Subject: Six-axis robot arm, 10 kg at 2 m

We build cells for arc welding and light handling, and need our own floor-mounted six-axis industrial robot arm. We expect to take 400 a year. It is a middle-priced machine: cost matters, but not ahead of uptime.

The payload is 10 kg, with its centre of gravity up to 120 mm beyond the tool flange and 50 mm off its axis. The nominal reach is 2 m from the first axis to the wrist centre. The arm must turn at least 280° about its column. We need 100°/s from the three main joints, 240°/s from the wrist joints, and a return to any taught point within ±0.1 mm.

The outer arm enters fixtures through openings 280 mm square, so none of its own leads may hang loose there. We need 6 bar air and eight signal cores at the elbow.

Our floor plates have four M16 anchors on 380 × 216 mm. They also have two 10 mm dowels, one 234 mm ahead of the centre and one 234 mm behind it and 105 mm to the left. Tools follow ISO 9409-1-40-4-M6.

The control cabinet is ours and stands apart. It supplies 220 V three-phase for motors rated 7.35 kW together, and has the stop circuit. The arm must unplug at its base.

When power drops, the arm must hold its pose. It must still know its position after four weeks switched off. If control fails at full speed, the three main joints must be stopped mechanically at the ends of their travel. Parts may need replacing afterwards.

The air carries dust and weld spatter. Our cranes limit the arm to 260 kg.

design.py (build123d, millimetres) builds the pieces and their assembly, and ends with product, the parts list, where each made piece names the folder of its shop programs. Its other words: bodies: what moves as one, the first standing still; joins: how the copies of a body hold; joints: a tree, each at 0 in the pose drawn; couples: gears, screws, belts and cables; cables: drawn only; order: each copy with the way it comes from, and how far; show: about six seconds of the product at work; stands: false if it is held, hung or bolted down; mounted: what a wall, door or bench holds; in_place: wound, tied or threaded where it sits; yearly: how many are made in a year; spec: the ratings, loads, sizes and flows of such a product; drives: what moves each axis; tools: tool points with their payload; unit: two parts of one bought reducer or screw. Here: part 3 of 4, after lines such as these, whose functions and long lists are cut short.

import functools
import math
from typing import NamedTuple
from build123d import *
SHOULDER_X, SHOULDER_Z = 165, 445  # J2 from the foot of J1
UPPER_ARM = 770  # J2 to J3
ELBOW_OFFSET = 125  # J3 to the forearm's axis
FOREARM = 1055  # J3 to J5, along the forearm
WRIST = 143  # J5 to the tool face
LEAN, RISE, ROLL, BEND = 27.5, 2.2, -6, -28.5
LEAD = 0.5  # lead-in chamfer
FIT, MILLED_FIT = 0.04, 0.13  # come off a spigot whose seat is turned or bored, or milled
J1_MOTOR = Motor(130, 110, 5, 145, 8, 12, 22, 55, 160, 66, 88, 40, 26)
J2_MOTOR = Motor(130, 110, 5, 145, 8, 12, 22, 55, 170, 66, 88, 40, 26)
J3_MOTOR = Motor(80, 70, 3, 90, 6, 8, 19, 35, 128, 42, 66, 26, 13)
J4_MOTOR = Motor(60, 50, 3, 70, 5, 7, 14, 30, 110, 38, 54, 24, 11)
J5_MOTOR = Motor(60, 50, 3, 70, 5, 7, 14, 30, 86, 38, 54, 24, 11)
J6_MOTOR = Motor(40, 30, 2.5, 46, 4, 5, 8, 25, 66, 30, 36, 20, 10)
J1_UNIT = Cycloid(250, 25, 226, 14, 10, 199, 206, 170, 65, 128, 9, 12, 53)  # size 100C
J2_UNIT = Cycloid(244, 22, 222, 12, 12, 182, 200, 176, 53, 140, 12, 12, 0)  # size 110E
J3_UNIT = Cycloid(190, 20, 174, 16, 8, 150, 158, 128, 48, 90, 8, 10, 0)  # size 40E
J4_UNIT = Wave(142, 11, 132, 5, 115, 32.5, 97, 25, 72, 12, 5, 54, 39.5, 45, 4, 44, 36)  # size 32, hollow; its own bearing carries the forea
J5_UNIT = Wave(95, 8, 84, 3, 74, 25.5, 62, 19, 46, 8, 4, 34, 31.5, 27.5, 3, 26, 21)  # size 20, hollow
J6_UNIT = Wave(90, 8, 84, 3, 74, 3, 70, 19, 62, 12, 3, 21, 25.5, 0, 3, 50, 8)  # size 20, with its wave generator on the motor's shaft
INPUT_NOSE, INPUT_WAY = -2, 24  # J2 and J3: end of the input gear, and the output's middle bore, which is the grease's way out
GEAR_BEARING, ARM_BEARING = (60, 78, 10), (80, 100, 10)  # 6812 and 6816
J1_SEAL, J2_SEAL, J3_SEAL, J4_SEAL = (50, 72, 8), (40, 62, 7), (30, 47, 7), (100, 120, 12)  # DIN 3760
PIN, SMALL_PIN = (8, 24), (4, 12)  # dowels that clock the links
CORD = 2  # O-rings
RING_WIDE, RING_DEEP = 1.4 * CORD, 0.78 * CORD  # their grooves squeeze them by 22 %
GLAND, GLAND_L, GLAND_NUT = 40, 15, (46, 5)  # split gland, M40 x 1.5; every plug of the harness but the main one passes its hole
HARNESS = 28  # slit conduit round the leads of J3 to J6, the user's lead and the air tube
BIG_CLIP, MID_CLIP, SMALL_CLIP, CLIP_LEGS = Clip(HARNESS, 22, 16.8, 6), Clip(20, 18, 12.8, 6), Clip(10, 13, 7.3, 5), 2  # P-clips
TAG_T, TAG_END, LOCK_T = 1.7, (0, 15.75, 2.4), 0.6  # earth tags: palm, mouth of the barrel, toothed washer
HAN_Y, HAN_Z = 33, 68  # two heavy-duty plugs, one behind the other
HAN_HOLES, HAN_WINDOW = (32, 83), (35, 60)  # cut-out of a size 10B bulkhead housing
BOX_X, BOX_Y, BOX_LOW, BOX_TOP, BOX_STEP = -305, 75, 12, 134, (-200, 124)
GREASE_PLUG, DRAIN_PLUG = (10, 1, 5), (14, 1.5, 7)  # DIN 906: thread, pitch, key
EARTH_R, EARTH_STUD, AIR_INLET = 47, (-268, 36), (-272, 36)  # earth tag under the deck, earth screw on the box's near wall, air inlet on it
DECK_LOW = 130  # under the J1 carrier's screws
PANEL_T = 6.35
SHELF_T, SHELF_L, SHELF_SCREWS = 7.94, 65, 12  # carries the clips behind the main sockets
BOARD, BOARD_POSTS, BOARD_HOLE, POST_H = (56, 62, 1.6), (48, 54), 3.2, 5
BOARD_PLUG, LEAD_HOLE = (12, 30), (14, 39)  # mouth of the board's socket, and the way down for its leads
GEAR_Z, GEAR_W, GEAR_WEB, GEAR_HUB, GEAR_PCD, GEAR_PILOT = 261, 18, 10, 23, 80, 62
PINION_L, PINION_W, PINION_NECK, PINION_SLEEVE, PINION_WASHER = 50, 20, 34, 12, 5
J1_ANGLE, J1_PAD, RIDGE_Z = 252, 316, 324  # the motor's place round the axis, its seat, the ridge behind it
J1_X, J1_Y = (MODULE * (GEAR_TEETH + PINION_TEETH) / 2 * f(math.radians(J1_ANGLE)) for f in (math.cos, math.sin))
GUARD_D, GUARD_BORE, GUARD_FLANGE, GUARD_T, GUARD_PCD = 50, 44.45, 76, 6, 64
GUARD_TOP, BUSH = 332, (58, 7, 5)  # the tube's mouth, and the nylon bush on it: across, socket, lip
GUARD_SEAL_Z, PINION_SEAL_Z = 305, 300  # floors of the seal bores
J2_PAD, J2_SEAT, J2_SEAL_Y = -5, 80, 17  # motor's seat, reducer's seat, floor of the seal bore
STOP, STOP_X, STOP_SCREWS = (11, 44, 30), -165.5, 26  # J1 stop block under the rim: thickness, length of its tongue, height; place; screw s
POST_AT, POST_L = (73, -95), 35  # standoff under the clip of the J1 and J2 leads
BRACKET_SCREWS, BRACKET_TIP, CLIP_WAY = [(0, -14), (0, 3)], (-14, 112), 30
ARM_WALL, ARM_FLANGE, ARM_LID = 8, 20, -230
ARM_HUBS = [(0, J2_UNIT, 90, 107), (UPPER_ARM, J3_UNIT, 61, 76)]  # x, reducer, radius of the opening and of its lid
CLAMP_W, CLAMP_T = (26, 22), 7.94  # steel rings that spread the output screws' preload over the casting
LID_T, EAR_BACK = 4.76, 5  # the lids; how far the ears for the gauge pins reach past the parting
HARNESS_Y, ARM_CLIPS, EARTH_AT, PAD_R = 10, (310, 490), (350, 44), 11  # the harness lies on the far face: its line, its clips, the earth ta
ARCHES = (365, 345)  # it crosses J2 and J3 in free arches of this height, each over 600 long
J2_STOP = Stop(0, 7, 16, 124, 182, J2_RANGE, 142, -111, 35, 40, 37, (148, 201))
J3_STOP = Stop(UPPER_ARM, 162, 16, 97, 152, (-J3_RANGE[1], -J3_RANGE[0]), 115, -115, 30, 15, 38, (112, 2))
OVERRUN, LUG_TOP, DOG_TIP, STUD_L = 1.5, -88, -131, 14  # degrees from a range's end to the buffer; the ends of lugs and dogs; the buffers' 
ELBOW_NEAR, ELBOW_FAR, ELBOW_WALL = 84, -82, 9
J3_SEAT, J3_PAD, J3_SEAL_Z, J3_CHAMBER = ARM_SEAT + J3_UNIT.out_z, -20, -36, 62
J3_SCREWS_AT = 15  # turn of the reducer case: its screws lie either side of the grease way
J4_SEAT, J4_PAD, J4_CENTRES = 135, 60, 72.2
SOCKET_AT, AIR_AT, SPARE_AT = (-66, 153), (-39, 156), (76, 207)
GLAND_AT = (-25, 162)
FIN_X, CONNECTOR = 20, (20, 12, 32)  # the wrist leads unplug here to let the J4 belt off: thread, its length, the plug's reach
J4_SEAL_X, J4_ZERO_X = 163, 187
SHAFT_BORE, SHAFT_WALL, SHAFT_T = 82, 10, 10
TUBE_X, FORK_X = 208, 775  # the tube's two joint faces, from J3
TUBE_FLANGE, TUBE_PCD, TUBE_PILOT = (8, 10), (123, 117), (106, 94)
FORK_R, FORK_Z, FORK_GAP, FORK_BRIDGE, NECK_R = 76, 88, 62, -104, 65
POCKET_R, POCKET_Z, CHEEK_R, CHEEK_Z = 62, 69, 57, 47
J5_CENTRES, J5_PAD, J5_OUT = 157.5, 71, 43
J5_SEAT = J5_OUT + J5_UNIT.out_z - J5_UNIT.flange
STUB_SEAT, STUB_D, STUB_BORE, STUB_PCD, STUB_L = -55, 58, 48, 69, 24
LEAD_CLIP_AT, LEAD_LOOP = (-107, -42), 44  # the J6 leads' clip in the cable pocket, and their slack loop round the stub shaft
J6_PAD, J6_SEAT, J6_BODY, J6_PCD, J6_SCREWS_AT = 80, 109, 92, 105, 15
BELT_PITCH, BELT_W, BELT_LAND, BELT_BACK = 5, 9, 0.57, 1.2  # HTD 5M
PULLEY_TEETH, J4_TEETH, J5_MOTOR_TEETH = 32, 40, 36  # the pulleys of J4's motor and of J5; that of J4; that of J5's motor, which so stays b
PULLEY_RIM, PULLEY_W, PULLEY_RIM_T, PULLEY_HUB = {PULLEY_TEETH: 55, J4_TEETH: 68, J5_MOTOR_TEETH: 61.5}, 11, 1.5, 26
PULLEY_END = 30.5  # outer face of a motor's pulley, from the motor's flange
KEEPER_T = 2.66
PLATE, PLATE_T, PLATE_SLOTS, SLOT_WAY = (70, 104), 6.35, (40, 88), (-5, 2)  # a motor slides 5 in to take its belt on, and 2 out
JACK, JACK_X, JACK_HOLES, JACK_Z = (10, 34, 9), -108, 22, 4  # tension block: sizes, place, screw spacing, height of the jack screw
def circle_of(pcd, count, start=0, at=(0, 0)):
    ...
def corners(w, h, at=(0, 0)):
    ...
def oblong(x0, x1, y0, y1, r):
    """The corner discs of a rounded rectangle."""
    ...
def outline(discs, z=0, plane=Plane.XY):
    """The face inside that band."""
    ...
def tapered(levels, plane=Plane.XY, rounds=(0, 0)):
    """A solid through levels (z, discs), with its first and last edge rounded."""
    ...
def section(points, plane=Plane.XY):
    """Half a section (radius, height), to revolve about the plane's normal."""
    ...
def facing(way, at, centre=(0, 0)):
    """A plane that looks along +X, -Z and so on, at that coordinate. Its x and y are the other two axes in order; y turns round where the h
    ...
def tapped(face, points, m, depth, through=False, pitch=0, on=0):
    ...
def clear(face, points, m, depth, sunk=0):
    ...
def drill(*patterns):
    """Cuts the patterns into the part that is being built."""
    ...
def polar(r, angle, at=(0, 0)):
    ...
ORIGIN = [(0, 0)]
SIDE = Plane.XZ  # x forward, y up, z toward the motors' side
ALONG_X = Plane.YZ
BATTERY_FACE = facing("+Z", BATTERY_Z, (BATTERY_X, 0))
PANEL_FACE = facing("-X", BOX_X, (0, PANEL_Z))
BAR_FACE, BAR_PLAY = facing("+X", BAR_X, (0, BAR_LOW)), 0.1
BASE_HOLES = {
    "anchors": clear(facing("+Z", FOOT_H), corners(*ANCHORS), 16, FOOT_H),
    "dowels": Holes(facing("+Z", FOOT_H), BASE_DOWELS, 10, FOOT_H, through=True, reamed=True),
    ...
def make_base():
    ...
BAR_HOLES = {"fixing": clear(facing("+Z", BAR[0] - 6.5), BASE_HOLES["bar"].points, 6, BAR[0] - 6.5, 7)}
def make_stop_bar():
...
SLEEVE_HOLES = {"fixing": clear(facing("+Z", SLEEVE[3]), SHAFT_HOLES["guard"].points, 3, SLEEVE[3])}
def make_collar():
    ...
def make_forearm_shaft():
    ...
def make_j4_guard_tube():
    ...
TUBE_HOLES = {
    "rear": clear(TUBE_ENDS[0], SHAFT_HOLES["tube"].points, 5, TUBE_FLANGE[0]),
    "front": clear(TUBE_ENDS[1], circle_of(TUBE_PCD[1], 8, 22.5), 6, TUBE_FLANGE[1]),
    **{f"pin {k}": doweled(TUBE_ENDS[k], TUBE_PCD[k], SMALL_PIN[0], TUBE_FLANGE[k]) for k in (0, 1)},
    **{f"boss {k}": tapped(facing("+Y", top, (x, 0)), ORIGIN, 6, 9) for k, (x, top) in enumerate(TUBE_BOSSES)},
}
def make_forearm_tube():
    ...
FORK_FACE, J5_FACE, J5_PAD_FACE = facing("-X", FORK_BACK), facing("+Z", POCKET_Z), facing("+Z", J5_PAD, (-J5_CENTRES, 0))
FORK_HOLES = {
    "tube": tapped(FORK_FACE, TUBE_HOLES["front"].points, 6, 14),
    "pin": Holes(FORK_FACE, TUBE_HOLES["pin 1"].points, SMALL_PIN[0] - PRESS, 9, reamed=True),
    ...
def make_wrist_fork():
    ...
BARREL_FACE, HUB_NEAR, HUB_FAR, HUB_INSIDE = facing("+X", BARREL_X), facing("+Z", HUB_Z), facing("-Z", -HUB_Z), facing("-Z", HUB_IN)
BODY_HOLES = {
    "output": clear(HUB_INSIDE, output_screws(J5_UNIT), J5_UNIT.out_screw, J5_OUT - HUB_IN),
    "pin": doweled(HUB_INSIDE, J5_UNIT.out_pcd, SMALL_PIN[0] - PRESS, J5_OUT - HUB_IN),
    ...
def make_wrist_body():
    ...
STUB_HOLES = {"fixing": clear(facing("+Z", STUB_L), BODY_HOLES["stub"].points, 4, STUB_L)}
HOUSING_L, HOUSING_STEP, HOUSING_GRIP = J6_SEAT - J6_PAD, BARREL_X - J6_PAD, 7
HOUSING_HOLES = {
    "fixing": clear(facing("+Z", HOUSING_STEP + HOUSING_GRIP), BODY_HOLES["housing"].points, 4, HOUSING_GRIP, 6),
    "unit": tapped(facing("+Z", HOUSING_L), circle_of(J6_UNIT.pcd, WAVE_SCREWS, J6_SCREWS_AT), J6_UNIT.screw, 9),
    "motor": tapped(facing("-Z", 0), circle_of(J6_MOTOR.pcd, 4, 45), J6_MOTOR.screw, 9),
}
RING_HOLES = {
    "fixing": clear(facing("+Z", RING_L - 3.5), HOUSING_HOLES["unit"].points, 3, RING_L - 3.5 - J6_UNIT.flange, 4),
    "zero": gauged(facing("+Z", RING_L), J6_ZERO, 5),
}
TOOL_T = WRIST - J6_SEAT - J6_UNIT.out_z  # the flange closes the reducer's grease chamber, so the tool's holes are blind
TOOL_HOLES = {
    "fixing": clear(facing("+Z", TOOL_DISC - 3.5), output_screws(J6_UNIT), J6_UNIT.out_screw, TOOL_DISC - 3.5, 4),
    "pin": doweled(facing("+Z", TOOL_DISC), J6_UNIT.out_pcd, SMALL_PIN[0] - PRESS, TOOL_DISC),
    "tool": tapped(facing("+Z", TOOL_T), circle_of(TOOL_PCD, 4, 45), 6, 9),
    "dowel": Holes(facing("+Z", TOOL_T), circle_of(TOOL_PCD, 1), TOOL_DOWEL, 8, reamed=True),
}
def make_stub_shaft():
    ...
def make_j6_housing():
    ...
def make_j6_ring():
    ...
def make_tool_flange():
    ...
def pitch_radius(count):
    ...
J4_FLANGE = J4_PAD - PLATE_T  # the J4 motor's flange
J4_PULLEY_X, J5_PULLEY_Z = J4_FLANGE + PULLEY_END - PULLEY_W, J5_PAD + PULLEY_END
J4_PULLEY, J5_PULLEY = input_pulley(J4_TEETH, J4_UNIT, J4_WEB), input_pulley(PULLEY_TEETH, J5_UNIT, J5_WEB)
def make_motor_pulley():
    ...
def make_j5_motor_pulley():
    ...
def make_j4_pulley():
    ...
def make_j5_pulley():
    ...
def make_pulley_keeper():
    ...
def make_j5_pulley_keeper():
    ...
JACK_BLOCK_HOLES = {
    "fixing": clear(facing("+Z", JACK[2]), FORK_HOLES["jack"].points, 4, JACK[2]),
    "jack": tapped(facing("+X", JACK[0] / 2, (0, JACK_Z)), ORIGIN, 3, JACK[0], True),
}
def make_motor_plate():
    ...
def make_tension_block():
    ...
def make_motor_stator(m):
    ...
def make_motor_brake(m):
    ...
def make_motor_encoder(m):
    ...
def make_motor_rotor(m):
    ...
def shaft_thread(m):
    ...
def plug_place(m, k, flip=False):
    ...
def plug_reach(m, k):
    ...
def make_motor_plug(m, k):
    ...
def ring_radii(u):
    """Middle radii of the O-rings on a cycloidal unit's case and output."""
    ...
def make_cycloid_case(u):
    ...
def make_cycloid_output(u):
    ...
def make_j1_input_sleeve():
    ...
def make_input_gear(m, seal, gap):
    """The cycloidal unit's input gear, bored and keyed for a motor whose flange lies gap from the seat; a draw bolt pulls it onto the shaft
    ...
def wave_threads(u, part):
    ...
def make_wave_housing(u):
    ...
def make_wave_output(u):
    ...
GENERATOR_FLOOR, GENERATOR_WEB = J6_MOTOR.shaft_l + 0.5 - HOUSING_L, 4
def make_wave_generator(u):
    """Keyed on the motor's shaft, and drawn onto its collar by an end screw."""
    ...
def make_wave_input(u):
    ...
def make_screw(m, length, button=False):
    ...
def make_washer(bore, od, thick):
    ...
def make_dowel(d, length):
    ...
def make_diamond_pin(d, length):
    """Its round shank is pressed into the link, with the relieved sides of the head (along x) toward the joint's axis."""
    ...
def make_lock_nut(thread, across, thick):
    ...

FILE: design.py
def make_bearing_ring(size, outer):
    """The balls are drawn as a ridge on the inner ring, which runs in the outer ring's groove."""
    bore, od, width = size[0] / 2, (size[1] - FIT / 2) / 2, size[2]
    mid, gap = (bore + od) / 2, 0.03 if outer else -0.03
    track = [(mid + gap, 1), (mid + gap, width / 2 - 2 - gap), (mid + 2 + gap, width / 2 - 2 - gap), (mid + 2 + gap, width / 2 + 2 + gap), (mid + gap, width / 2 + 2 + gap), (mid + gap, width - 1)]
    if outer:
        return lathed([(mid + 1.5, 0), (od, 0, LEAD), (od, width, LEAD), (mid + 1.5, width), (mid + 1.5, width - 1), *track[::-1], (mid + 1.5, 1)])
    return lathed([(bore, 0, LEAD), (mid - 1.5, 0), (mid - 1.5, 1), *track, (mid - 1.5, width - 1), (mid - 1.5, width), (bore, width, LEAD)])


def make_lip_seal(size):
    """Its open side looks to +z."""
    bore, od, width = size[0] / 2, size[1] / 2, size[2]
    return lathed([(bore + 1, 0), (od, 0, 0.3), (od, width, 0.6), (od - 2, width), (od - 2, 2), (bore + 3.5, 2), (bore + 3, width - 1), (bore + 1, width - 1), (bore - 0.15, width - 2.5), (bore + 1, 2.5)])


def make_o_ring(r):
    with BuildPart() as ring:
        Torus(r, CORD / 2)
    return ring.part


def make_belt(centres, count, motor_count=PULLEY_TEETH):
    """An HTD belt round a reducer's pulley of count teeth at the origin, and a motor's pulley on +x."""
    big, small = pitch_radius(count), pitch_radius(motor_count)
    leave = math.acos((big - small) / centres)
    wrap, run = big * (math.pi - leave), centres * math.sin(leave)
    half = wrap + run + small * leave

    def spot(s, h):
        s = (s + half) % (2 * half) - half
        along, a = min(max(abs(s) - wrap, 0) / run, 1), math.pi - min(abs(s), wrap) / big - max(abs(s) - wrap - run, 0) / small
        r = big + (small - big) * along + h
        return along * centres + r * math.cos(a), math.copysign(r * math.sin(a), s), 0

    tooth, belt_teeth = [(-1.5, 0), (-1.3, 1.2), (-0.6, 1.9), (0.6, 1.9), (1.3, 1.2), (1.5, 0)], round(2 * half / BELT_PITCH)
    inside = [spot(2 * half * k / belt_teeth + u, 0.03 - BELT_LAND - h) for k in range(belt_teeth) for u, h in tooth]
    with BuildPart() as belt:
        extrude(Face(outline([(0, 0, big + BELT_BACK), (centres, 0, small + BELT_BACK)]).outer_wire(), [Wire.make_polygon(inside)]), BELT_W / 2, both=True)
    return belt.part


def fitting(thread, length, hexagon, profile, bore=0):
    """A screw-in fitting: its thread points to -z, and a hexagon (across flats, height) carries a round nose."""
    with BuildPart() as part:
        revolve(section([(0, -length), (thread / 2, -length, LEAD), (thread / 2, 0), (0, 0)]), Axis.Z)
        with BuildSketch():
            RegularPolygon(hexagon[0] / 2, 6, major_radius=False)
        extrude(amount=hexagon[1])
        if profile:
            revolve(section([(0, hexagon[1]), *profile, (0, profile[-1][1])]), Axis.Z)
        if bore:
            Cylinder(bore / 2, 200, mode=Mode.SUBTRACT)
    return part.part


STANDOFF_THREAD = tapped(facing("+Z", POST_L), ORIGIN, 6, 12)


def make_plug(thread, pitch, key):
    with BuildPart() as plug:  # its thread tapers 1 in 16 and is set with sealant
        revolve(section([(0, -8), (thread / 2, -8, pitch / 2), (thread / 2, 0, pitch / 2), (0, 0)]), Axis.Z)
        with BuildSketch():
            RegularPolygon(key / 2, 6, major_radius=False)
        extrude(amount=-4, mode=Mode.SUBTRACT)
    return plug.part


def make_gland():
    return fitting(GLAND, GLAND_L, (GLAND_NUT[0], 8), [(21, 8), (21, 13), (23, 13), (23, 32, 4)], HARNESS + 2)  # its two halves close on the conduit


def make_tube_bush():
    r, bore, top = BUSH[0] / 2, GUARD_BORE / 2, BUSH[2]
    with BuildPart() as bush:
        revolve(section([(bore, 0), (GUARD_D / 2 - FIT, 0), (GUARD_D / 2 - FIT, -BUSH[1], LEAD), (r, -BUSH[1]), (r, top), (bore, top)]), Axis.Z)
        fillet(bush.faces().sort_by(Axis.Z)[-1].edges(), 3)
    return bush.part


def make_standoff():
    with BuildPart() as post:
        add(fitting(6, 10, (10, POST_L), []))
        drill(STANDOFF_THREAD)
    return post.part


def make_wrist_connector():
    return fitting(*CONNECTOR[:2], (24, 4), [(10, 4), (10, 8), (12.5, 8), (12.5, 22, 1.5), (10.5, 22), (10.5, CONNECTOR[2], 1)])


def make_user_socket():
    return fitting(16, 12, (20, 3), [(9.5, 3), (9.5, 7), (11, 7), (11, 18, 2)])


def make_air_fitting():
    return fitting(10, 9, (14, 6), [(6.5, 6), (6.5, 14), (4.5, 14), (4.5, 15), (6, 15), (6, 17)], 4)


def make_buffer(stop):
    return lathed([(0, -STUD_L), (4, -STUD_L, LEAD), (4, 0), (stop.d / 2, 0), (stop.d / 2, stop.h, 2), (0, stop.h)])


def make_han_base():
    with BuildPart() as base:
        extrude(outline(oblong(-21.7, 21.7, -46.5, 46.5, 4)), 4)
        extrude(outline(oblong(-21.5, 21.5, -36.5, 36.5, 4), 4), 20)
        extrude(outline(oblong(-17, 17, -29, 29, 3)), -18)  # the insert and its contacts
        drill(clear(facing("+Z", 4), corners(*HAN_HOLES), 4, 4))
    return base.part


def make_han_hood():
    with BuildPart() as hood:
        add(tapered([(24, oblong(-21.5, 21.5, -37, 37, 5)), (56, oblong(-21.5, 21.5, -36, 36, 6)), (90, oblong(-20, 20, -29, 29, 8))], rounds=(0, 4)))
        for x in (-1, 1):  # locking levers
            for y in (-1, 1):
                extrude(outline([(y * 20, 12, 5), (y * 33, 27, 4), (y * 22, 42, 5)][::y], x * 21.5 - (x < 0) * 2.5, ALONG_X), 2.5, dir=(1, 0, 0))
        with BuildSketch(Plane.XY.offset(90)):
            RegularPolygon(17, 6, major_radius=False)
        extrude(amount=8)
        revolve(section([(0, 98), (14, 98), (14, 102), (16.5, 102), (16.5, 116, 4), (9, 116), (9, 110), (0, 110)]), Axis.Z)
    return hood.part


def make_clip(size):
    bundle, side, high, screw = size
    half = 7.5 if screw == 6 else 6
    with BuildPart() as clip:  # the rubber lining that squeezes the bundle is drawn 0.5 clear of it
        with BuildSketch(ALONG_X):
            with Locations((side, high)):
                Circle(high)
            Polygon((-half, 0), (side, 0), (side, CLIP_LEGS), (-half, CLIP_LEGS), align=None)
            with Locations((side, high)):
                Circle(bundle / 2 + 0.5, mode=Mode.SUBTRACT)
        extrude(amount=half, both=True)
        Cylinder(screw / 2 + 0.2, 2 * CLIP_LEGS + 1, mode=Mode.SUBTRACT)
    return clip.part


def make_earth_tag():
    with BuildPart() as tag:
        extrude(outline([(0, 0, 4.25), (0, 10, 2)]), TAG_T)
        revolve(section([(0, -7), (2.35, -7), (2.35, 0), (0, 0)], facing("+Y", TAG_END[1], TAG_END[::2])), Axis(TAG_END, (0, 1, 0)))
        Cylinder(2.65, 10, mode=Mode.SUBTRACT)
    return tag.part


# ================================================================ Where everything sits
BASE = Location()
ARM = Pos(SHOULDER_X, 0, SHOULDER_Z) * SIDE.location * Rot(0, 0, 90 + LEAN)
ELBOW = ARM * Pos(UPPER_ARM, 0, 0) * Rot(0, 0, RISE - 90)
NOSE = ELBOW * Pos(0, ELBOW_OFFSET, 0)
FORE = NOSE * Rot(ROLL, 0, 0)
TUBE, FORK = FORE * Pos(TUBE_X, 0, 0), FORE * Pos(FOREARM, 0, 0)
HAND = FORK * Rot(0, 0, BEND)
FLIP = Rot(180, 0, 0)


def on(link, face, lift=0):
    return link * face.location * Pos(0, 0, lift)


def ahead(link, x):
    return on(link, facing("+X", x))


PANEL, BATTERY, BRACKET = on(BASE, PANEL_FACE), on(BASE, BATTERY_FACE), on(BASE, CLIP_FACE)
HANS = [PANEL * Pos(*at, PANEL_T) for at in HAN_AT]

EARTHS = [PANEL * Pos(*PANEL_HOLES["earth"].points[0]) * Rot(0, 180, 0), ARM * ARM_HOLES["earth"].places()[0] * Rot(0, 0, -90), BASE_HOLES["earth"].places()[0] * Rot(0, 0, 90)]
STUD = on(BASE, BASE_HOLES["earth stud"].face)
SHELF, STOP_BAR, POST = Pos(BOX_X, 0, SHELF_Z), on(BASE, BAR_FACE), TURRET_HOLES["post"].places()[0]
BIG_CLIPS = [BRACKET * Pos(*BRACKET_TIP, PANEL_T) * Rot(0, 0, CLIP_WAY), SHELF * SHELF_HOLES["clips"].places()[1], *(ARM * p for p in ARM_HOLES["clips"].places())]
MID_CLIPS = [SHELF * SHELF_HOLES["clips"].places()[0] * Rot(0, 0, 180), POST * Pos(0, 0, POST_L) * Rot(0, 0, 90)]
SMALL_CLIPS = [FORK * FORK_HOLES[name].places()[0] for name in ("clip", "neck clip")]
J1_CASE, J2_CASE, J3_CASE = on(BASE, J1_CASE_FACE), on(BASE, J2_CASE_FACE), on(ELBOW, J3_CASE_FACE)
J1_OUTPUT, J2_OUTPUT, J3_OUTPUT = J1_CASE * Rot(0, 0, 180), on(ARM, facing("-Z", -J2_SEAT)), on(ARM, facing("-Z", J3_SEAT, (UPPER_ARM, 0)))
J4_CASE, J5_CASE, J6_CASE = on(ELBOW, J4_FACE), on(FORK, facing("-Z", J5_SEAT + J5_UNIT.flange)), ahead(HAND, J6_SEAT)
J4_OUTPUT, J5_OUTPUT = ahead(FORE, J4_SEAT), on(HAND, facing("-Z", J5_SEAT + J5_UNIT.flange))
J1_DRIVE, J2_DRIVE, J3_DRIVE = on(BASE, facing("-Z", J1_PAD, (J1_X, J1_Y))), on(BASE, facing("+Y", J2_PAD, SHOULDER)), on(ELBOW, J3_MOTOR_FACE) * Rot(0, 180, 0)
J4_PLATE, J5_PLATE = on(ELBOW, facing("+X", J4_FLANGE, (ELBOW_OFFSET + J4_CENTRES, 0))) * Rot(0, 0, 180), on(FORK, J5_PAD_FACE)
J4_DRIVE, J5_DRIVE, J6_DRIVE = J4_PLATE * Rot(0, 0, -90), J5_PLATE * Rot(0, 0, 90), ahead(HAND, J6_PAD) * Rot(0, 0, -90)
J1_SHAFT, J4_SHAFT, J5_SHAFT = J1_DRIVE * Rot(0, 0, -J1_ANGLE), J4_DRIVE * Rot(0, 0, 180 / PULLEY_TEETH), J5_DRIVE * Rot(0, 0, 180 / J5_MOTOR_TEETH)  # turned into mesh
J2_INPUT, J3_INPUT, J6_INPUT = J2_CASE, J3_DRIVE * Pos(0, 0, J3_PAD - J3_SEAT), J6_DRIVE * Pos(0, 0, HOUSING_L)
GEAR, PINION = Pos(0, 0, GEAR_Z), J1_SHAFT * Pos(0, 0, J1_MOTOR.spigot_h + 1 + PINION_L) * FLIP
J4_WHEEL, J5_WHEEL = on(NOSE, facing("-X", J4_PULLEY_X)), FORK * Pos(0, 0, J5_PULLEY_Z)
MOTOR_WHEELS = [J4_SHAFT * Pos(0, 0, PULLEY_END), J5_SHAFT * Pos(0, 0, PULLEY_END)]
COLLAR, SHAFT, GUARD = on(ELBOW, NOSE_FACE), ahead(FORE, J4_OUT), ahead(FORE, J4_OUT + SHAFT_WALL)
STUB, HOUSING, TOOL = on(HAND, HUB_FAR), ahead(HAND, J6_PAD), ahead(HAND, WRIST - TOOL_T)
CLAMPS = [on(ARM, face) for face in CLAMP_FACES]
LIDS = [on(ARM, facing("-Z", ARM_LID, (x, 0))) for x, *_ in ARM_HUBS]
OVALS = [FORK * Pos(0, 0, FORK_Z), FORK * FLIP * Pos(0, 0, FORK_Z)]
BLOCK = FORK * Pos(JACK_X, 0, J5_PAD)
JACK_LINE = on(BLOCK, JACK_BLOCK_HOLES["jack"].face)
ENTRY, AIR_FITTINGS = on(ELBOW, ELBOW_HOLES["gland"].face), [on(ELBOW, ELBOW_HOLES["air"].face), on(BASE, BASE_HOLES["air"].face)]


def over(link, holes, grip=0):
    return [link * place for place in holes.places(grip)]


def motor_screws(drive, m):
    return [drive * FLIP * Pos(x, y, m.flange) for x, y in circle_of(m.pcd, 4, 45)]


def ring_places(case, output, u):
    return case * Pos(0, 0, RING_DEEP / 2), output * Pos(0, 0, u.out_z - RING_DEEP / 2)


J4_PLATE_SEATS, J5_PLATE_SEATS = over(ELBOW, ELBOW_HOLES["J4 plate"], PLATE_T), over(FORK, FORK_HOLES["J5 plate"], PLATE_T)
SCREWS = {  # thread, length, places; class 12.9, and set with threadlocker unless they hold a cover, a clip or an earth tag
    "Panel screw": (5, 14, over(BASE, BASE_HOLES["panel"], PANEL_T)),
    "Shelf screw": (4, 12, over(PANEL, PANEL_HOLES["shelf"])),
    "Socket screw": (4, 10, over(PANEL, PANEL_HOLES["sockets"], 4)),
    "Earth screw": (5, 8, [*(p * Pos(0, 0, TAG_T + LOCK_T) for p in EARTHS), STUD * Pos(0, 0, LOCK_T)]),
    "Bar screw": (6, 16, over(STOP_BAR, BAR_HOLES["fixing"])),
    "Board screw": (3, 12, over(BASE, BASE_HOLES["board"], POST_H + BOARD[2])),
    "Battery cap screw": (4, 16, over(BATTERY, BATTERY_COVER.screws)),
    "J1 carrier screw": (12, 40, over(BASE, BASE_HOLES["carrier"])),
    "J1 guard screw": (4, 12, over(BASE, BASE_HOLES["guard"], GUARD_T)),
    "J1 case screw": (10, 40, over(BASE, TURRET_HOLES["J1 case"], J1_UNIT.flange)),
    "Gear screw": (5, 20, over(GEAR, GEAR_HOLES["fixing"])),
    "Pinion screw": (8, 20, [PINION * FLIP * Pos(0, 0, PINION_WASHER)]),
    "J1 motor screw": (8, 25, motor_screws(J1_DRIVE, J1_MOTOR)),
    "Stop screw": (6, 40, over(BASE, TURRET_HOLES["stop"], STOP[2])),
    "Bracket screw": (6, 14, over(BRACKET, BRACKET_HOLES["fixing"])),
    "Clip screw": (6, 10, [p * Pos(0, 0, CLIP_LEGS) for p in BIG_CLIPS + MID_CLIPS]),
    "Lead clip screw": (5, 8, [p * Pos(0, 0, CLIP_LEGS) for p in SMALL_CLIPS]),
    "J2 draw bolt": (8, 45, [J2_INPUT * Pos(0, 0, INPUT_NOSE)]),
    "J3 draw bolt": (6, 40, [J3_INPUT * Pos(0, 0, INPUT_NOSE)]),
    "J2 case screw": (12, 40, over(BASE, TURRET_HOLES["J2 case"], J2_UNIT.flange)),
    "J2 motor screw": (8, 25, motor_screws(J2_DRIVE, J2_MOTOR)),
    "J2 output screw": (12, 50, over(ARM, ARM_HOLES["output 0"], CLAMP_T)),
    "J3 output screw": (10, 45, over(ARM, ARM_HOLES["output 1"], CLAMP_T)),
    "Lid screw": (5, 12, over(ARM, ARM_HOLES["lid 0"], LID_T) + over(ARM, ARM_HOLES["lid 1"], LID_T)),
    "J3 case screw": (8, 35, over(ELBOW, ELBOW_HOLES["J3 case"], J3_UNIT.flange)),
    "J3 motor screw": (6, 20, motor_screws(J3_DRIVE, J3_MOTOR)),
    "Motor cap screw": (5, 30, over(on(ELBOW, CAP_FACE), MOTOR_COVER.screws)),
    "Rear cover screw": (5, 16, over(on(ELBOW, HATCH_FACE), REAR_COVER.screws)),
    "Blanking screw": (6, 8, over(ELBOW, ELBOW_HOLES["spare"])),
    "J4 case screw": (5, 25, over(ELBOW, ELBOW_HOLES["J4 case"], J4_UNIT.flange)),
    "J4 motor screw": (5, 12, motor_screws(J4_DRIVE, J4_MOTOR)),
    "J4 plate screw": (5, 16, [p * Pos(0, 0, 1) for p in J4_PLATE_SEATS]),
    "Draw screw": (3, 20, over(ELBOW, ELBOW_HOLES["draw screw"])),
    "J4 pulley screw": (4, 30, over(J4_WHEEL, J4_PULLEY[2]["fixing"])),
    "Keeper screw": (5, 12, [p * Pos(0, 0, KEEPER_T) for p in MOTOR_WHEELS]),
    "Collar screw": (4, 20, over(COLLAR, COLLAR_HOLES["fixing"])),
    "J4 output screw": (5, 20, over(SHAFT, SHAFT_HOLES["output"])),
    "J4 guard screw": (3, 10, over(GUARD, SLEEVE_HOLES["fixing"])),
    "Tube screw": (5, 16, over(SHAFT, SHAFT_HOLES["tube"], TUBE_FLANGE[0])),
    "Fork screw": (6, 20, over(FORK, FORK_HOLES["tube"], TUBE_FLANGE[1])),
    "J5 case screw": (3, 14, over(FORK, FORK_HOLES["J5 case"], J5_UNIT.flange)),
    "J5 motor screw": (5, 12, motor_screws(J5_DRIVE, J5_MOTOR)),
    "J5 plate screw": (5, 16, [p * Pos(0, 0, 1) for p in J5_PLATE_SEATS]),
    "J5 pulley screw": (3, 14, over(J5_WHEEL, J5_PULLEY[2]["fixing"])),
    "Block screw": (4, 16, over(BLOCK, JACK_BLOCK_HOLES["fixing"])),
    "Jack screw": (3, 25, [JACK_LINE * Pos(0, 0, 25 - JACK[0] / 2 - JACK_X - J5_CENTRES + PLATE[0] / 2)]),
    "Wrist cover screw": (4, 12, [p for cover in OVALS for p in over(cover, OVAL_COVER.screws)]),
    "J5 output screw": (4, 16, over(HAND, BODY_HOLES["output"])),
    "Stub screw": (4, 35, over(STUB, STUB_HOLES["fixing"])),
    "J6 housing screw": (4, 16, over(HOUSING, HOUSING_HOLES["fixing"])),
    "J6 motor screw": (4, 12, motor_screws(J6_DRIVE, J6_MOTOR)),
    "J6 ring screw": (3, 20, over(J6_CASE, RING_HOLES["fixing"])),
    "J6 input screw": (3, 10, [J6_INPUT * Pos(0, 0, GENERATOR_FLOOR + GENERATOR_WEB)]),
    "Tool flange screw": (3, 12, over(TOOL, TOOL_HOLES["fixing"])),
}
BUTTON_HEADS = ("Keeper screw", "Blanking screw", "Jack screw", "Draw screw")
GREASE = [link * holes[name].places(-0.5)[0] for link, holes, names in ((BASE, TURRET_HOLES, ("J1 fill", "J2 fill", "J2 vent")), (ELBOW, ELBOW_HOLES, ["J3 fill"]),
          (ARM, ARM_HOLES, ("J2 drain", "J3 drain"))) for name in names]  # each reducer is filled on its motor's side, and drained on its output's
DRAIN = BASE_HOLES["J1 drain"].places(-0.5)[0]
BUFFERS = [p for link, holes in ((BASE, TURRET_HOLES), (ELBOW, ELBOW_HOLES)) for name, h in holes.items() if name.endswith("buffer") for p in over(link, h)]
PINS, WRIST_PINS = ([out * Pos(u.out_pcd / 2, 0, u.out_z - pin[1] / 2) for out, u in units] for pin, units in (
    (PIN, ((J1_OUTPUT, J1_UNIT), (J2_OUTPUT, J2_UNIT), (J3_OUTPUT, J3_UNIT))), (SMALL_PIN, ((J4_OUTPUT, J4_UNIT), (J5_OUTPUT, J5_UNIT), (J6_CASE, J6_UNIT)))))
SMALL_PINS = [p for k in (0, 1) for p in over(TUBE, TUBE_HOLES[f"pin {k}"], -SMALL_PIN[1] / 2)]


def screws(name):
    m, length, places = SCREWS[name]
    return [place * make_screw(m, length, name in BUTTON_HEADS) for place in places]


def copies(places, piece):
    return [place * piece for place in places]


# ================================================================ Cables
def point(link, *p):
    return (link * Pos(*p)).position


def way(link, *v):
    return [round(c, 5) for c in point(link, *v) - link.position]


def cable(d, *legs, finish="black rubber"):
    """A lead along straight runs, with bends of 3.2 diameters; each leg is a body, its frame, and corners in that frame."""
    spots = [(body, point(link, *p)) for body, link, *points in legs for p in points]
    runs = [(b[1] - a[1]).normalized() for a, b in zip(spots, spots[1:])]
    through = [(*spots[0], runs[0])]
    for (body, p), u, v in zip(spots[1:], runs, runs[1:]):
        half, r = math.radians(u.get_angle(v)) / 2, 3.2 * d
        if half > 0.03:
            through += [(body, p - u * r * math.tan(half), u), (body, p + (v - u).normalized() * r * (1 / math.cos(half) - 1), (u + v).normalized())][:1 + (half > 0.3)]
        through.append((body, p + v * r * math.tan(half), v))
    through.append((*spots[-1], runs[-1]))
    return {"d": d, "finish": finish, "through": [[body, [round(c, 2) for c in p], [round(c, 4) for c in u]] for body, p, u in through]}


def plugged(body, drive, m, k, run, flip=False):
    """The last leg of a motor's lead, straight into its plug."""
    length, high = plug_reach(m, k)
    return body, drive * plug_place(m, k, flip), (length + run, high, 0), (length, high, 0)


INSERT_X = BOX_X + 18 - PANEL_T  # the back of the main sockets
SOCKET_Z = SHELF_Z + SHELF_T + MID_CLIP.high  # level of the J1 and J2 leads behind them


def through(body, clip, size, before, after, across=0, up=0):
    """A straight leg through a P-clip."""
    return body, clip * Pos(0, size.side + across, size.high + up), (-before, 0, 0), (after, 0, 0)


def turret_lead(d, start, under, tube, top, clipped, *legs):
    """A lead of J1 or J2: from its socket, up the guard tube and through the clip on the turret."""
    y, z = start[0] - HAN_Y, start[1] + SOCKET_Z
    return cable(d, ("base", BASE, (INSERT_X, y, z), (BOX_X + SHELF_L + 26, y, z), *under, (*tube, under[-1][2]), (*tube, DECK_LOW + 10)), ("turret", BASE, (*tube, top)),
                 through("turret", MID_CLIPS[1], MID_CLIP, -28, -12, *clipped), *legs)


def from_gland(x, y, *more):
    return "elbow", ELBOW * Pos(*GLAND_AT), (x, y, ELBOW_FAR + GLAND_L), *more


def wrist_leads(d, start, via, up, side, *legs):
    """A lead from the gland to the wrist connector, and its fellow from there through the forearm."""
    back, front = FIN_X - CONNECTOR[1], FIN_X + CONNECTOR[2]
    return (cable(d, from_gland(*start, (*start, via)), ("elbow", NOSE, (back - 24, up, side), (back, up, side))),
            cable(d, ("elbow", NOSE, (front, up, side), (front + 10, up, side)), ("forearm", FORE, (FORK_X - 30, up, side)), *legs))


def j6_lead(k, z, y, drop, *way_in):
    """The legs of a J6 lead: through its clip, round the slack loop, and down the stub shaft."""
    x, y = LEAD_CLIP_AT[0], LEAD_CLIP_AT[1] + y
    low = -POCKET_Z - SMALL_CLIP.high
    return (("forearm", FORK, *way_in, (x - 50, y, low), (x + 20, y, low), (x + 70, -LEAD_LOOP, z), (LEAD_LOOP, -LEAD_LOOP, z), (LEAD_LOOP, LEAD_LOOP, z), (drop[0], LEAD_LOOP, z)),
            ("wrist", FORK, (*drop, z), (*drop, -42)), plugged("wrist", J6_DRIVE, J6_MOTOR, k, 11))


def from_tag(body, tag, *more):
    return body, tag * Pos(0, 0, LOCK_T), TAG_END, (0, TAG_END[1] + 16, TAG_END[2]), *more


def arch(inner, outer, frame, height, heading, half=62):
    """The crown of a free arch, on a joint's axis."""
    x, y = polar(half, heading)
    return (inner, frame, (-x, -y, -height)), (outer, frame, (x, y, -height))


def harness():
    tube, level = (-5.4, 5), ARM_LID - BIG_CLIP.high
    base = ("base", BASE, (INSERT_X, HAN_Y, HAN_Z), (-205, HAN_Y, HAN_Z), (-125, 16, 32), (*tube, 32), (*tube, DECK_LOW + 10))
    turret = ("turret", BASE, (*tube, 474)), through("turret", BIG_CLIPS[0], BIG_CLIP, 160, 60)
    arm = ("upper arm", ARM, (ARM_CLIPS[0] - 60, HARNESS_Y, level), (ARM_CLIPS[1] + 50, HARNESS_Y, level))
    elbow = ("elbow", ELBOW, (*GLAND_AT, -ARCHES[1]), (*GLAND_AT, ELBOW_FAR + GLAND_L))
    return [
        cable(HARNESS, base, *turret, *arch("turret", "upper arm", ARM, ARCHES[0], -45), arm, *arch("upper arm", "elbow", ELBOW, ARCHES[1], 98, 20), elbow),
        turret_lead(10, (0, 5), [(-60, -23, 74)], (7.3, -15), 382, (0, 5), ("turret", BASE, (62, -150, 374)), plugged("turret", J1_DRIVE, J1_MOTOR, 0, 37)),
        turret_lead(10, (0, -5), [(-40, -37, 49)], (15.5, -6.3), 364, (0, -5), plugged("turret", J2_DRIVE, J2_MOTOR, 0, 39, True)),
        turret_lead(6, (-6.8, 0), [(-150, -44, 92)], (-2.6, -18.3), 364, (6.8, 0), ("turret", BASE, (44, -130, 364)), plugged("turret", J1_DRIVE, J1_MOTOR, 1, 48)),
        turret_lead(6, (6.8, 0), [(-150, -22, 44), (-40, -30, 32)], (18.1, 3.8), 370, (-6.8, 0), ("turret", BASE, (78, -150, 380)), plugged("turret", J2_DRIVE, J2_MOTOR, 1, 54, True)),
        cable(7, from_gland(-2, -10, (-2, -10, -56)), ("elbow", ELBOW, (-52, 60, 25)), plugged("elbow", J3_DRIVE, J3_MOTOR, 0, 25)),
        cable(5, from_gland(-8, -7, (-8, -7, -58)), ("elbow", ELBOW, (-60, 28, 24), (-52, 30, 100)), plugged("elbow", J3_DRIVE, J3_MOTOR, 1, 24)),
        cable(6, from_gland(-4, 4, (-4, 4, -60)), plugged("elbow", J4_DRIVE, J4_MOTOR, 0, 10, True)),
        cable(5, from_gland(-7, 9, (-7, 9, -54)), plugged("elbow", J4_DRIVE, J4_MOTOR, 1, 22, True)),
        *wrist_leads(6, (3, -3), -36, 4, 4, through("forearm", SMALL_CLIPS[1], SMALL_CLIP, 26, 26, -2.4), plugged("forearm", J5_DRIVE, J5_MOTOR, 0, 30)),
        *wrist_leads(4.5, (10, -2), -44, 4, -4, through("forearm", SMALL_CLIPS[1], SMALL_CLIP, 22, 22, 3), ("forearm", FORK, (-196, 31, -30)), plugged("forearm", J5_DRIVE, J5_MOTOR, 1, 16)),
        *wrist_leads(4.5, (4, -9), -48, -4, 4, *j6_lead(0, -102, -2.4, (5, 9), (-262, -20, 0), (-204, -30, -40), (-196, -28, -77))),
        *wrist_leads(4.5, (10, -7), -58, -4, -4, *j6_lead(1, -88, 2.4, (-14, 3), (-262, -12, -10), (-206, -16, -46), (-198, -16, -77))),
        cable(5, from_gland(-10, 0, (-10, 0, -60)), ("elbow", ELBOW, (*SOCKET_AT, -30), (*SOCKET_AT, ELBOW_NEAR - 12))),
        cable(6, from_gland(4, 5, (4, 5, -56)), ("elbow", ELBOW, (-30, 160, -10), (*AIR_AT, 45), (*AIR_AT, ELBOW_NEAR - 9)), finish="blue plastic"),
        cable(6, ("base", AIR_FITTINGS[1], (0, 0, -9), (0, 0, -40)), ("base", BASE, (AIR_INLET[0], HAN_Y, HAN_Z - HARNESS / 2 + 2)), finish="blue plastic"),
        *[cable(3.5, ("base", BATTERY, (BOARD_PLUG[0] + s * 2.5, BOARD_PLUG[1] - 5, 10), (LEAD_HOLE[0] + s * 2, LEAD_HOLE[1], 10), (LEAD_HOLE[0] + s * 2, LEAD_HOLE[1], -32)),
                ("base", BASE, (BOX_X + 40, s * HAN_Y, 92), (INSERT_X, s * HAN_Y, 92)), finish="red plastic") for s in (-1, 1)],
        cable(4, from_tag("base", EARTHS[0], (0, TAG_END[1] + 17, 42)), ("base", BASE, (BOX_X + 42, -HAN_Y + 4, 83), (INSERT_X, -HAN_Y + 4, 83)), finish="green plastic"),
        cable(4, from_tag("base", EARTHS[2], (0, 60, 24)), ("base", BASE, (-200, -44, 104), (BOX_X + 50, -HAN_Y - 8, 83), (INSERT_X, -HAN_Y - 8, 83)), finish="green plastic"),
        cable(4, from_tag("upper arm", EARTHS[1]), ("upper arm", ARM, (EARTH_AT[0] + 60, HARNESS_Y + HARNESS / 2 - 1, level)), finish="green plastic"),
    ]


if __name__ == "__main__":
    assembly = Compound(children=[
        BASE * make_base(),  # Base-1
        PANEL * make_connector_plate(),  # Connector plate-1
        *copies(HANS, make_han_base()),  # Main socket
        *copies(HANS, make_han_hood()),  # Main plug
        SHELF * make_clip_shelf(),  # Clip shelf-1
        *copies([p * Pos(0, 0, LOCK_T) for p in EARTHS], make_earth_tag()),  # Earth tag
        *copies([*EARTHS, STUD], make_washer(5.3, 10, LOCK_T)),  # Earth washer
        *copies(over(BASE, BASE_HOLES["board"]), make_washer(BOARD_HOLE, 6, POST_H)),  # Board spacer
        BATTERY * Pos(0, 0, POST_H) * make_battery_board(),  # Battery board-1
        BATTERY * make_battery_cap(),  # Battery cap-1
        Pos(0, 0, DECK_LOW) * make_j1_guard_tube(),  # J1 guard tube-1
        Pos(0, 0, DECK_LOW + RING_DEEP / 2) * make_o_ring((GUARD_D + CORD) / 2),  # J1 guard O-ring-1
        Pos(0, 0, GUARD_TOP) * make_tube_bush(),  # Tube bush-1
        STOP_BAR * make_stop_bar(),  # Stop bar-1
        BASE * make_turret(),  # Turret-1
        on(BASE, STOP_FACE) * make_stop_block(),  # Stop block-1
        J1_CASE * make_cycloid_case(J1_UNIT),  # J1 reducer case-1
        J1_OUTPUT * make_cycloid_output(J1_UNIT),  # J1 reducer carrier-1
        J1_CASE * make_j1_input_sleeve(),  # J1 reducer input-1
        GEAR * make_centre_gear(),  # Centre gear-1
        Pos(0, 0, BEARING_Z) * make_bearing_ring(GEAR_BEARING, True),  # Gear bearing outer ring-1
        Pos(0, 0, BEARING_Z) * make_bearing_ring(GEAR_BEARING, False),  # Gear bearing inner ring-1
        *copies([Pos(0, 0, GUARD_SEAL_Z) * FLIP, Pos(J1_X, J1_Y, PINION_SEAL_Z + J1_SEAL[2]) * FLIP], make_lip_seal(J1_SEAL)),  # J1 seal
        PINION * make_pinion(),  # Pinion-1
        PINION * FLIP * make_washer(8.4, 36, PINION_WASHER),  # Pinion washer-1
        BRACKET * make_harness_bracket(),  # Harness bracket-1
        *copies(BIG_CLIPS, make_clip(BIG_CLIP)),  # Harness clip
        *copies(MID_CLIPS, make_clip(MID_CLIP)),  # Bundle clip
        POST * make_standoff(),  # Standoff-1
        *copies(SMALL_CLIPS, make_clip(SMALL_CLIP)),  # Lead clip
        J2_CASE * Rot(0, 0, 15) * make_cycloid_case(J2_UNIT),  # J2 reducer case-1
        J2_OUTPUT * make_cycloid_output(J2_UNIT),  # J2 reducer output-1
        J2_INPUT * make_input_gear(J2_MOTOR, J2_SEAL, J2_SEAT - J2_PAD),  # J2 reducer input-1
        J2_DRIVE * Pos(0, 0, J2_SEAL_Y - J2_PAD - J2_SEAL[2]) * make_lip_seal(J2_SEAL),  # J2 seal-1
        ARM * make_upper_arm(),  # Upper arm-1
        LIDS[0] * make_shoulder_lid(),  # Shoulder lid-1
        LIDS[1] * make_elbow_lid(),  # Elbow lid-1
        CLAMPS[0] * make_j2_clamp_ring(),  # J2 clamp ring-1
        CLAMPS[1] * make_j3_clamp_ring(),  # J3 clamp ring-1
        ELBOW * make_elbow_housing(),  # Elbow housing-1
        J3_CASE * Rot(0, 0, J3_SCREWS_AT) * make_cycloid_case(J3_UNIT),  # J3 reducer case-1
        J3_OUTPUT * make_cycloid_output(J3_UNIT),  # J3 reducer output-1
        J3_INPUT * make_input_gear(J3_MOTOR, J3_SEAL, J3_PAD - J3_SEAT),  # J3 reducer input-1
        J3_DRIVE * Pos(0, 0, J3_PAD - J3_SEAL_Z - J3_SEAL[2]) * make_lip_seal(J3_SEAL),  # J3 seal-1
        on(ELBOW, CAP_FACE) * make_motor_cap(),  # Motor cap-1
        on(ELBOW, HATCH_FACE) * make_rear_cover(),  # Rear cover-1
        ENTRY * make_gland(),  # Harness gland-1
        ENTRY * FLIP * Pos(0, 0, ELBOW_WALL) * make_lock_nut(GLAND, *GLAND_NUT),  # Gland nut-1
        on(ELBOW, FIN_FACE) * make_wrist_connector(),  # Wrist connector-1
        on(ELBOW, ELBOW_HOLES["socket"].face) * make_user_socket(),  # User socket-1
        *copies(AIR_FITTINGS, make_air_fitting()),  # Air fitting
        J4_CASE * make_wave_housing(J4_UNIT),  # J4 reducer housing-1
        J4_OUTPUT * make_wave_output(J4_UNIT),  # J4 reducer output-1
        J4_CASE * make_wave_input(J4_UNIT),  # J4 reducer input-1
        J4_WHEEL * make_j4_pulley(),  # J4 pulley-1
        ahead(NOSE, J4_PULLEY_X + PULLEY_W / 2) * make_belt(J4_CENTRES, J4_TEETH),  # J4 belt-1
        *copies([J4_PLATE, J5_PLATE], make_motor_plate()),  # Motor plate
        *copies(J4_PLATE_SEATS + J5_PLATE_SEATS, make_washer(5.3, 10, 1)),  # Plate washer
        MOTOR_WHEELS[0] * make_motor_pulley(),  # Motor pulley-1
        MOTOR_WHEELS[1] * make_j5_motor_pulley(),  # J5 motor pulley-1
        MOTOR_WHEELS[0] * make_pulley_keeper(),  # Pulley keeper-1
        MOTOR_WHEELS[1] * make_j5_pulley_keeper(),  # J5 pulley keeper-1
        COLLAR * make_collar(),  # Collar-1
        FORK * Pos(0, 0, STUB_SEAT) * FLIP * make_bearing_ring(ARM_BEARING, True),  # Arm bearing outer ring-1
        FORK * Pos(0, 0, STUB_SEAT) * FLIP * make_bearing_ring(ARM_BEARING, False),  # Arm bearing inner ring-1
        ahead(FORE, J4_SEAL_X + J4_SEAL[2]) * FLIP * make_lip_seal(J4_SEAL),  # J4 seal-1
        SHAFT * make_forearm_shaft(),  # Forearm shaft-1
        GUARD * make_j4_guard_tube(),  # J4 guard tube-1
        TUBE * make_forearm_tube(),  # Forearm tube-1
        FORK * make_wrist_fork(),  # Wrist fork-1
        *copies(OVALS, make_wrist_cover()),  # Wrist cover
        J5_CASE * make_wave_housing(J5_UNIT),  # J5 reducer housing-1
        J5_OUTPUT * make_wave_output(J5_UNIT),  # J5 reducer output-1
        J5_CASE * make_wave_input(J5_UNIT),  # J5 reducer input-1
        J5_WHEEL * make_j5_pulley(),  # J5 pulley-1
        J5_WHEEL * Pos(0, 0, -PULLEY_W / 2) * Rot(0, 0, 180) * make_belt(J5_CENTRES, PULLEY_TEETH, J5_MOTOR_TEETH),  # J5 belt-1
        BLOCK * make_tension_block(),  # Tension block-1
        JACK_LINE * make_lock_nut(3, 5.5, 2.4),  # Jack nut-1
        HAND * make_wrist_body(),  # Wrist body-1
        STUB * make_stub_shaft(),  # Stub shaft-1
        HOUSING * make_j6_housing(),  # J6 housing-1

        J6_CASE * Rot(0, 0, J6_SCREWS_AT) * make_wave_housing(J6_UNIT),  # J6 reducer housing-1
        J6_CASE * make_wave_output(J6_UNIT),  # J6 reducer output-1
        J6_INPUT * make_wave_generator(J6_UNIT),  # J6 reducer input-1
        J6_CASE * make_j6_ring(),  # J6 ring-1
        TOOL * make_tool_flange(),  # Tool flange-1
        J1_DRIVE * make_motor_stator(J1_MOTOR),  # J1 motor stator-1
        J1_SHAFT * make_motor_rotor(J1_MOTOR),  # J1 motor rotor-1
        J1_DRIVE * make_motor_brake(J1_MOTOR),  # J1 motor brake-1
        J1_DRIVE * make_motor_encoder(J1_MOTOR),  # J1 motor encoder-1
        J1_DRIVE * plug_place(J1_MOTOR, 0) * make_motor_plug(J1_MOTOR, 0),  # J1 motor power plug-1
        J1_DRIVE * plug_place(J1_MOTOR, 1) * make_motor_plug(J1_MOTOR, 1),  # J1 motor encoder plug-1
        J2_DRIVE * make_motor_stator(J2_MOTOR),  # J2 motor stator-1
        J2_DRIVE * make_motor_rotor(J2_MOTOR),  # J2 motor rotor-1
        J2_DRIVE * make_motor_brake(J2_MOTOR),  # J2 motor brake-1
        J2_DRIVE * make_motor_encoder(J2_MOTOR),  # J2 motor encoder-1
        J2_DRIVE * plug_place(J2_MOTOR, 0, True) * make_motor_plug(J2_MOTOR, 0),  # J2 motor power plug-1
        J2_DRIVE * plug_place(J2_MOTOR, 1, True) * make_motor_plug(J2_MOTOR, 1),  # J2 motor encoder plug-1
        J3_DRIVE * make_motor_stator(J3_MOTOR),  # J3 motor stator-1
        J3_DRIVE * make_motor_rotor(J3_MOTOR),  # J3 motor rotor-1
        J3_DRIVE * make_motor_brake(J3_MOTOR),  # J3 motor brake-1
        J3_DRIVE * make_motor_encoder(J3_MOTOR),  # J3 motor encoder-1
        J3_DRIVE * plug_place(J3_MOTOR, 0) * make_motor_plug(J3_MOTOR, 0),  # J3 motor power plug-1
        J3_DRIVE * plug_place(J3_MOTOR, 1) * make_motor_plug(J3_MOTOR, 1),  # J3 motor encoder plug-1
        J4_DRIVE * make_motor_stator(J4_MOTOR),  # J4 motor stator-1
        J4_SHAFT * make_motor_rotor(J4_MOTOR),  # J4 motor rotor-1
        J4_DRIVE * make_motor_brake(J4_MOTOR),  # J4 motor brake-1
        J4_DRIVE * make_motor_encoder(J4_MOTOR),  # J4 motor encoder-1
        J4_DRIVE * plug_place(J4_MOTOR, 0, True) * make_motor_plug(J4_MOTOR, 0),  # J4 motor power plug-1
        J4_DRIVE * plug_place(J4_MOTOR, 1, True) * make_motor_plug(J4_MOTOR, 1),  # J4 motor encoder plug-1
        J5_DRIVE * make_motor_stator(J5_MOTOR),  # J5 motor stator-1
        J5_SHAFT * make_motor_rotor(J5_MOTOR),  # J5 motor rotor-1
        J5_DRIVE * make_motor_brake(J5_MOTOR),  # J5 motor brake-1
        J5_DRIVE * make_motor_encoder(J5_MOTOR),  # J5 motor encoder-1
        J5_DRIVE * plug_place(J5_MOTOR, 0) * make_motor_plug(J5_MOTOR, 0),  # J5 motor power plug-1
        J5_DRIVE * plug_place(J5_MOTOR, 1) * make_motor_plug(J5_MOTOR, 1),  # J5 motor encoder plug-1
        J6_DRIVE * make_motor_stator(J6_MOTOR),  # J6 motor stator-1
        J6_DRIVE * make_motor_rotor(J6_MOTOR),  # J6 motor rotor-1
        J6_DRIVE * make_motor_brake(J6_MOTOR),  # J6 motor brake-1
        J6_DRIVE * make_motor_encoder(J6_MOTOR),  # J6 motor encoder-1
        J6_DRIVE * plug_place(J6_MOTOR, 0) * make_motor_plug(J6_MOTOR, 0),  # J6 motor power plug-1
        J6_DRIVE * plug_place(J6_MOTOR, 1) * make_motor_plug(J6_MOTOR, 1),  # J6 motor encoder plug-1
        ring_places(J1_CASE, J1_CASE, J1_UNIT)[0] * make_o_ring(ring_radii(J1_UNIT)[0]),  # J1 case O-ring-1
        ring_places(J1_CASE, J1_CASE, J1_UNIT)[1] * make_o_ring(ring_radii(J1_UNIT)[1]),  # J1 output O-ring-1
        ring_places(J2_CASE, J2_OUTPUT, J2_UNIT)[0] * make_o_ring(ring_radii(J2_UNIT)[0]),  # J2 case O-ring-1
        ring_places(J2_CASE, J2_OUTPUT, J2_UNIT)[1] * make_o_ring(ring_radii(J2_UNIT)[1]),  # J2 output O-ring-1
        ring_places(J3_CASE, J3_OUTPUT, J3_UNIT)[0] * make_o_ring(ring_radii(J3_UNIT)[0]),  # J3 case O-ring-1
        ring_places(J3_CASE, J3_OUTPUT, J3_UNIT)[1] * make_o_ring(ring_radii(J3_UNIT)[1]),  # J3 output O-ring-1
        *copies(GREASE, make_plug(*GREASE_PLUG)),  # Grease plug
        DRAIN * make_plug(*DRAIN_PLUG),  # Drain plug-1
        *copies(BUFFERS[:2], make_buffer(J2_STOP)),  # Stop buffer
        *copies(BUFFERS[2:], make_buffer(J3_STOP)),  # Elbow buffer
        *copies(PINS, make_diamond_pin(*PIN)),  # Hub dowel
        *copies(SMALL_PINS, make_dowel(*SMALL_PIN)),  # Tube dowel
        *copies(WRIST_PINS, make_diamond_pin(*SMALL_PIN)),  # Output dowel
        *screws("Panel screw"),  # Panel screw
        *screws("Shelf screw"),  # Shelf screw
        *screws("Socket screw"),  # Socket screw
        *screws("Earth screw"),  # Earth screw
        *screws("Bar screw"),  # Bar screw
        *screws("Board screw"),  # Board screw
        *screws("Battery cap screw"),  # Battery cap screw
        *screws("J1 carrier screw"),  # J1 carrier screw
        *screws("J1 guard screw"),  # J1 guard screw
        *screws("J1 case screw"),  # J1 case screw
        *screws("Gear screw"),  # Gear screw
        *screws("Pinion screw"),  # Pinion screw
        *screws("J1 motor screw"),  # J1 motor screw
        *screws("Stop screw"),  # Stop screw
        *screws("Bracket screw"),  # Bracket screw
        *screws("Clip screw"),  # Clip screw
        *screws("Lead clip screw"),  # Lead clip screw
        *screws("J2 draw bolt"),  # J2 draw bolt
        *screws("J3 draw bolt"),  # J3 draw bolt
        *screws("J2 case screw"),  # J2 case screw
        *screws("J2 motor screw"),  # J2 motor screw
        *screws("J2 output screw"),  # J2 output screw
        *screws("J3 output screw"),  # J3 output screw
        *screws("Lid screw"),  # Lid screw
        *screws("J3 case screw"),  # J3 case screw
        *screws("J3 motor screw"),  # J3 motor screw
        *screws("Motor cap screw"),  # Motor cap screw
        *screws("Rear cover screw"),  # Rear cover screw
        *screws("Blanking screw"),  # Blanking screw
        *screws("J4 case screw"),  # J4 case screw
        *screws("J4 motor screw"),  # J4 motor screw
        *screws("J4 plate screw"),  # J4 plate screw
        *screws("Draw screw"),  # Draw screw
        *screws("J4 pulley screw"),  # J4 pulley screw
        *screws("Keeper screw"),  # Keeper screw
        *screws("Collar screw"),  # Collar screw
        *screws("J4 output screw"),  # J4 output screw
        *screws("J4 guard screw"),  # J4 guard screw
        *screws("Tube screw"),  # Tube screw
        *screws("Fork screw"),  # Fork screw
        *screws("J5 case screw"),  # J5 case screw
        *screws("J5 motor screw"),  # J5 motor screw
        *screws("J5 plate screw"),  # J5 plate screw
        *screws("J5 pulley screw"),  # J5 pulley screw
        *screws("Block screw"),  # Block screw
        *screws("Jack screw"),  # Jack screw
        *screws("Wrist cover screw"),  # Wrist cover screw
        *screws("J5 output screw"),  # J5 output screw
        *screws("Stub screw"),  # Stub screw
        *screws("J6 housing screw"),  # J6 housing screw
        *screws("J6 motor screw"),  # J6 motor screw
        *screws("J6 ring screw"),  # J6 ring screw
        *screws("J6 input screw"),  # J6 input screw
        *screws("Tool flange screw"),  # Tool flange screw
    ])

# ================================================================ The product
BLUE, BLACK = "#1a78e6 paint", "black paint"
MOTOR_PARTS = ("stator", "brake", "encoder", "power plug", "encoder plug")


def made(name, material, finish):
    return {name: {"folder": name.lower().replace(" ", "_"), "material": material, "finish": finish}}


def threads(*patterns):
    return [{"male": False, "d": h.d, "pitch": h.pitch, "from": list(a.position), "to": list(b.position)} for h in patterns for a, b in zip(h.places(), h.places(-h.depth))]


def male(d, pitch, length):
    return [{"male": True, "d": d, "pitch": pitch, "from": [0, 0, 0], "to": [0, 0, -length]}]


def bought(name, material, finish, grams, thread=()):
    return {"bought": name, "material": material, "finish": finish, "grams": grams, **({"threads": thread} if thread else {})}


def motor_pieces(axis, m, rating, grams):
    name = f"AC servo motor {rating}, 220 V, with shaft seal, 24 V brake, 17-bit absolute encoder and plugs"
    masses = {"stator": 0.6 * grams, "rotor": 0.2 * grams, "brake": 0.17 * grams, "encoder": 0.025 * grams, "power plug": 0.005 * m.plug**3, "encoder plug": 0.002 * m.plug**3}
    finishes = {"rotor": "bright steel", "power plug": "dark grey plastic", "encoder plug": "dark grey plastic"}
    return {f"{axis} motor {part}": bought(name, "steel", finishes.get(part, BLACK), round(mass), threads(shaft_thread(m)) if part == "rotor" else ()) for part, mass in masses.items()}


def reducer_pieces(axis, name, parts):
    return {f"{axis} reducer {part}": bought(name, "alloy steel", "grey steel" if k == 0 else "bright steel", grams, threads(*holes)) for k, (part, grams, *holes) in enumerate(parts)}


def wave_pieces(axis, name, u, grams):
    return reducer_pieces(axis, name, [("housing", grams[0]), ("output", grams[1], wave_threads(u, "output")), ("input", grams[2], *[wave_threads(u, "input")] * bool(u.end_pcd))])


def each(*names):
    """Copies by name: all of a kind of screw, the one of a single piece, or the one that is numbered."""
    return [c for n in names for c in ([f"{n}-{k + 1}" for k in range(len(SCREWS[n][2]))] if n in SCREWS else [n] if n[-1].isdigit() else [f"{n}-1"])]


def some(name, *numbers):
    return [f"{name}-{k}" for k in numbers]


def motor(axis, rotor=False):
    return [f"{axis} motor {part}" for part in MOTOR_PARTS + ("rotor",) * rotor]


def put(names, link=None, v=(0, 0, 1), travel=60):
    names = [names] if isinstance(names, str) else names
    step = {"put": [c for n in names for c in ([n] if n[0] == "@" else each(n))]}
    return step if link is None else {**step, "from": way(link, *v), "travel": travel}


def screw_in(name, first=0, last=None, well=0):
    _, length, places = SCREWS[name]
    return put(each(name)[first:last], places[first], travel=length + well + 5)


def clip_on(clip, k, screw="Clip screw"):
    return put(clip, SCREWS[screw][2][k - 1], travel=14), screw_in(screw, k - 1, k)


def earthed(k):
    return put(f"Earth washer-{k}", EARTHS[k - 1]), put(f"Earth tag-{k}", EARTHS[k - 1]), screw_in("Earth screw", k - 1, k)


def plugs_in(*numbers):
    return [put(f"Grease plug-{k}", GREASE[k - 1], UP, 15) for k in numbers]


def screw_beside(name):
    """Screws of a flange on the forearm tube: each comes in from the side, then along the tube."""
    _, length, places = SCREWS[name]
    middle = sum((p.position for p in places), Vector()) / len(places)
    return [{"put": [copy], "path": [way(p, 0, 0, length + 5), [round(c, 3) for c in p.position - middle]]} for copy, p in zip(each(name), places)]


def group(name, *steps):
    return {"group": name, "steps": list(steps)}


def hinge(name, parent, child, link, axis, span=None):
    return {"name": name, "type": "hinge", "on": parent, "moves": child, "at": [round(c, 4) for c in link.position], "axis": way(link, *axis), **({"range": span} if span else {})}


def geared_motor(axis, drive):
    """A motor with its reducer's input gear."""
    return group(f"{axis} drive", put(motor(axis, True)), put(f"{axis} reducer input", drive, UP, 70), screw_in(f"{axis} draw bolt"))


def belt_motor(axis, k, drive, wheel, rim):
    """A wrist motor on its plate, with its pulley."""
    return group(f"{axis} drive", put(motor(axis, True)), put(f"Motor plate-{k}", drive), screw_in(f"{axis} motor screw"), put(wheel, drive), put(rim, drive), screw_in("Keeper screw", k - 1, k))


UP, DOWN, FORWARD, BACK = (0, 0, 1), (0, 0, -1), (1, 0, 0), (-1, 0, 0)
J1_RATIO, J2_RATIO, J3_RATIO, J4_RATIO, J5_RATIO, J6_RATIO = 36.75, 121, 121, 50, 80, 50
# Before machining, the A356 castings are heat-treated to T6 and the iron ones stress-relieved, which their routes leave out
ALUMINIUM, WROUGHT, SHEET = "aluminium A356", "aluminium 6061-T6", "mild steel S235"

product = {
    "name": "Six-axis industrial robot arm, 10 kg, 2 m reach",
    "yearly": 400,
    "pieces": {
        **made("Base", "cast iron", BLACK),
        **made("Connector plate", SHEET, BLACK),
        **made("Clip shelf", SHEET, "zinc steel"),
        **made("Battery board", "FR4", "green plastic"),
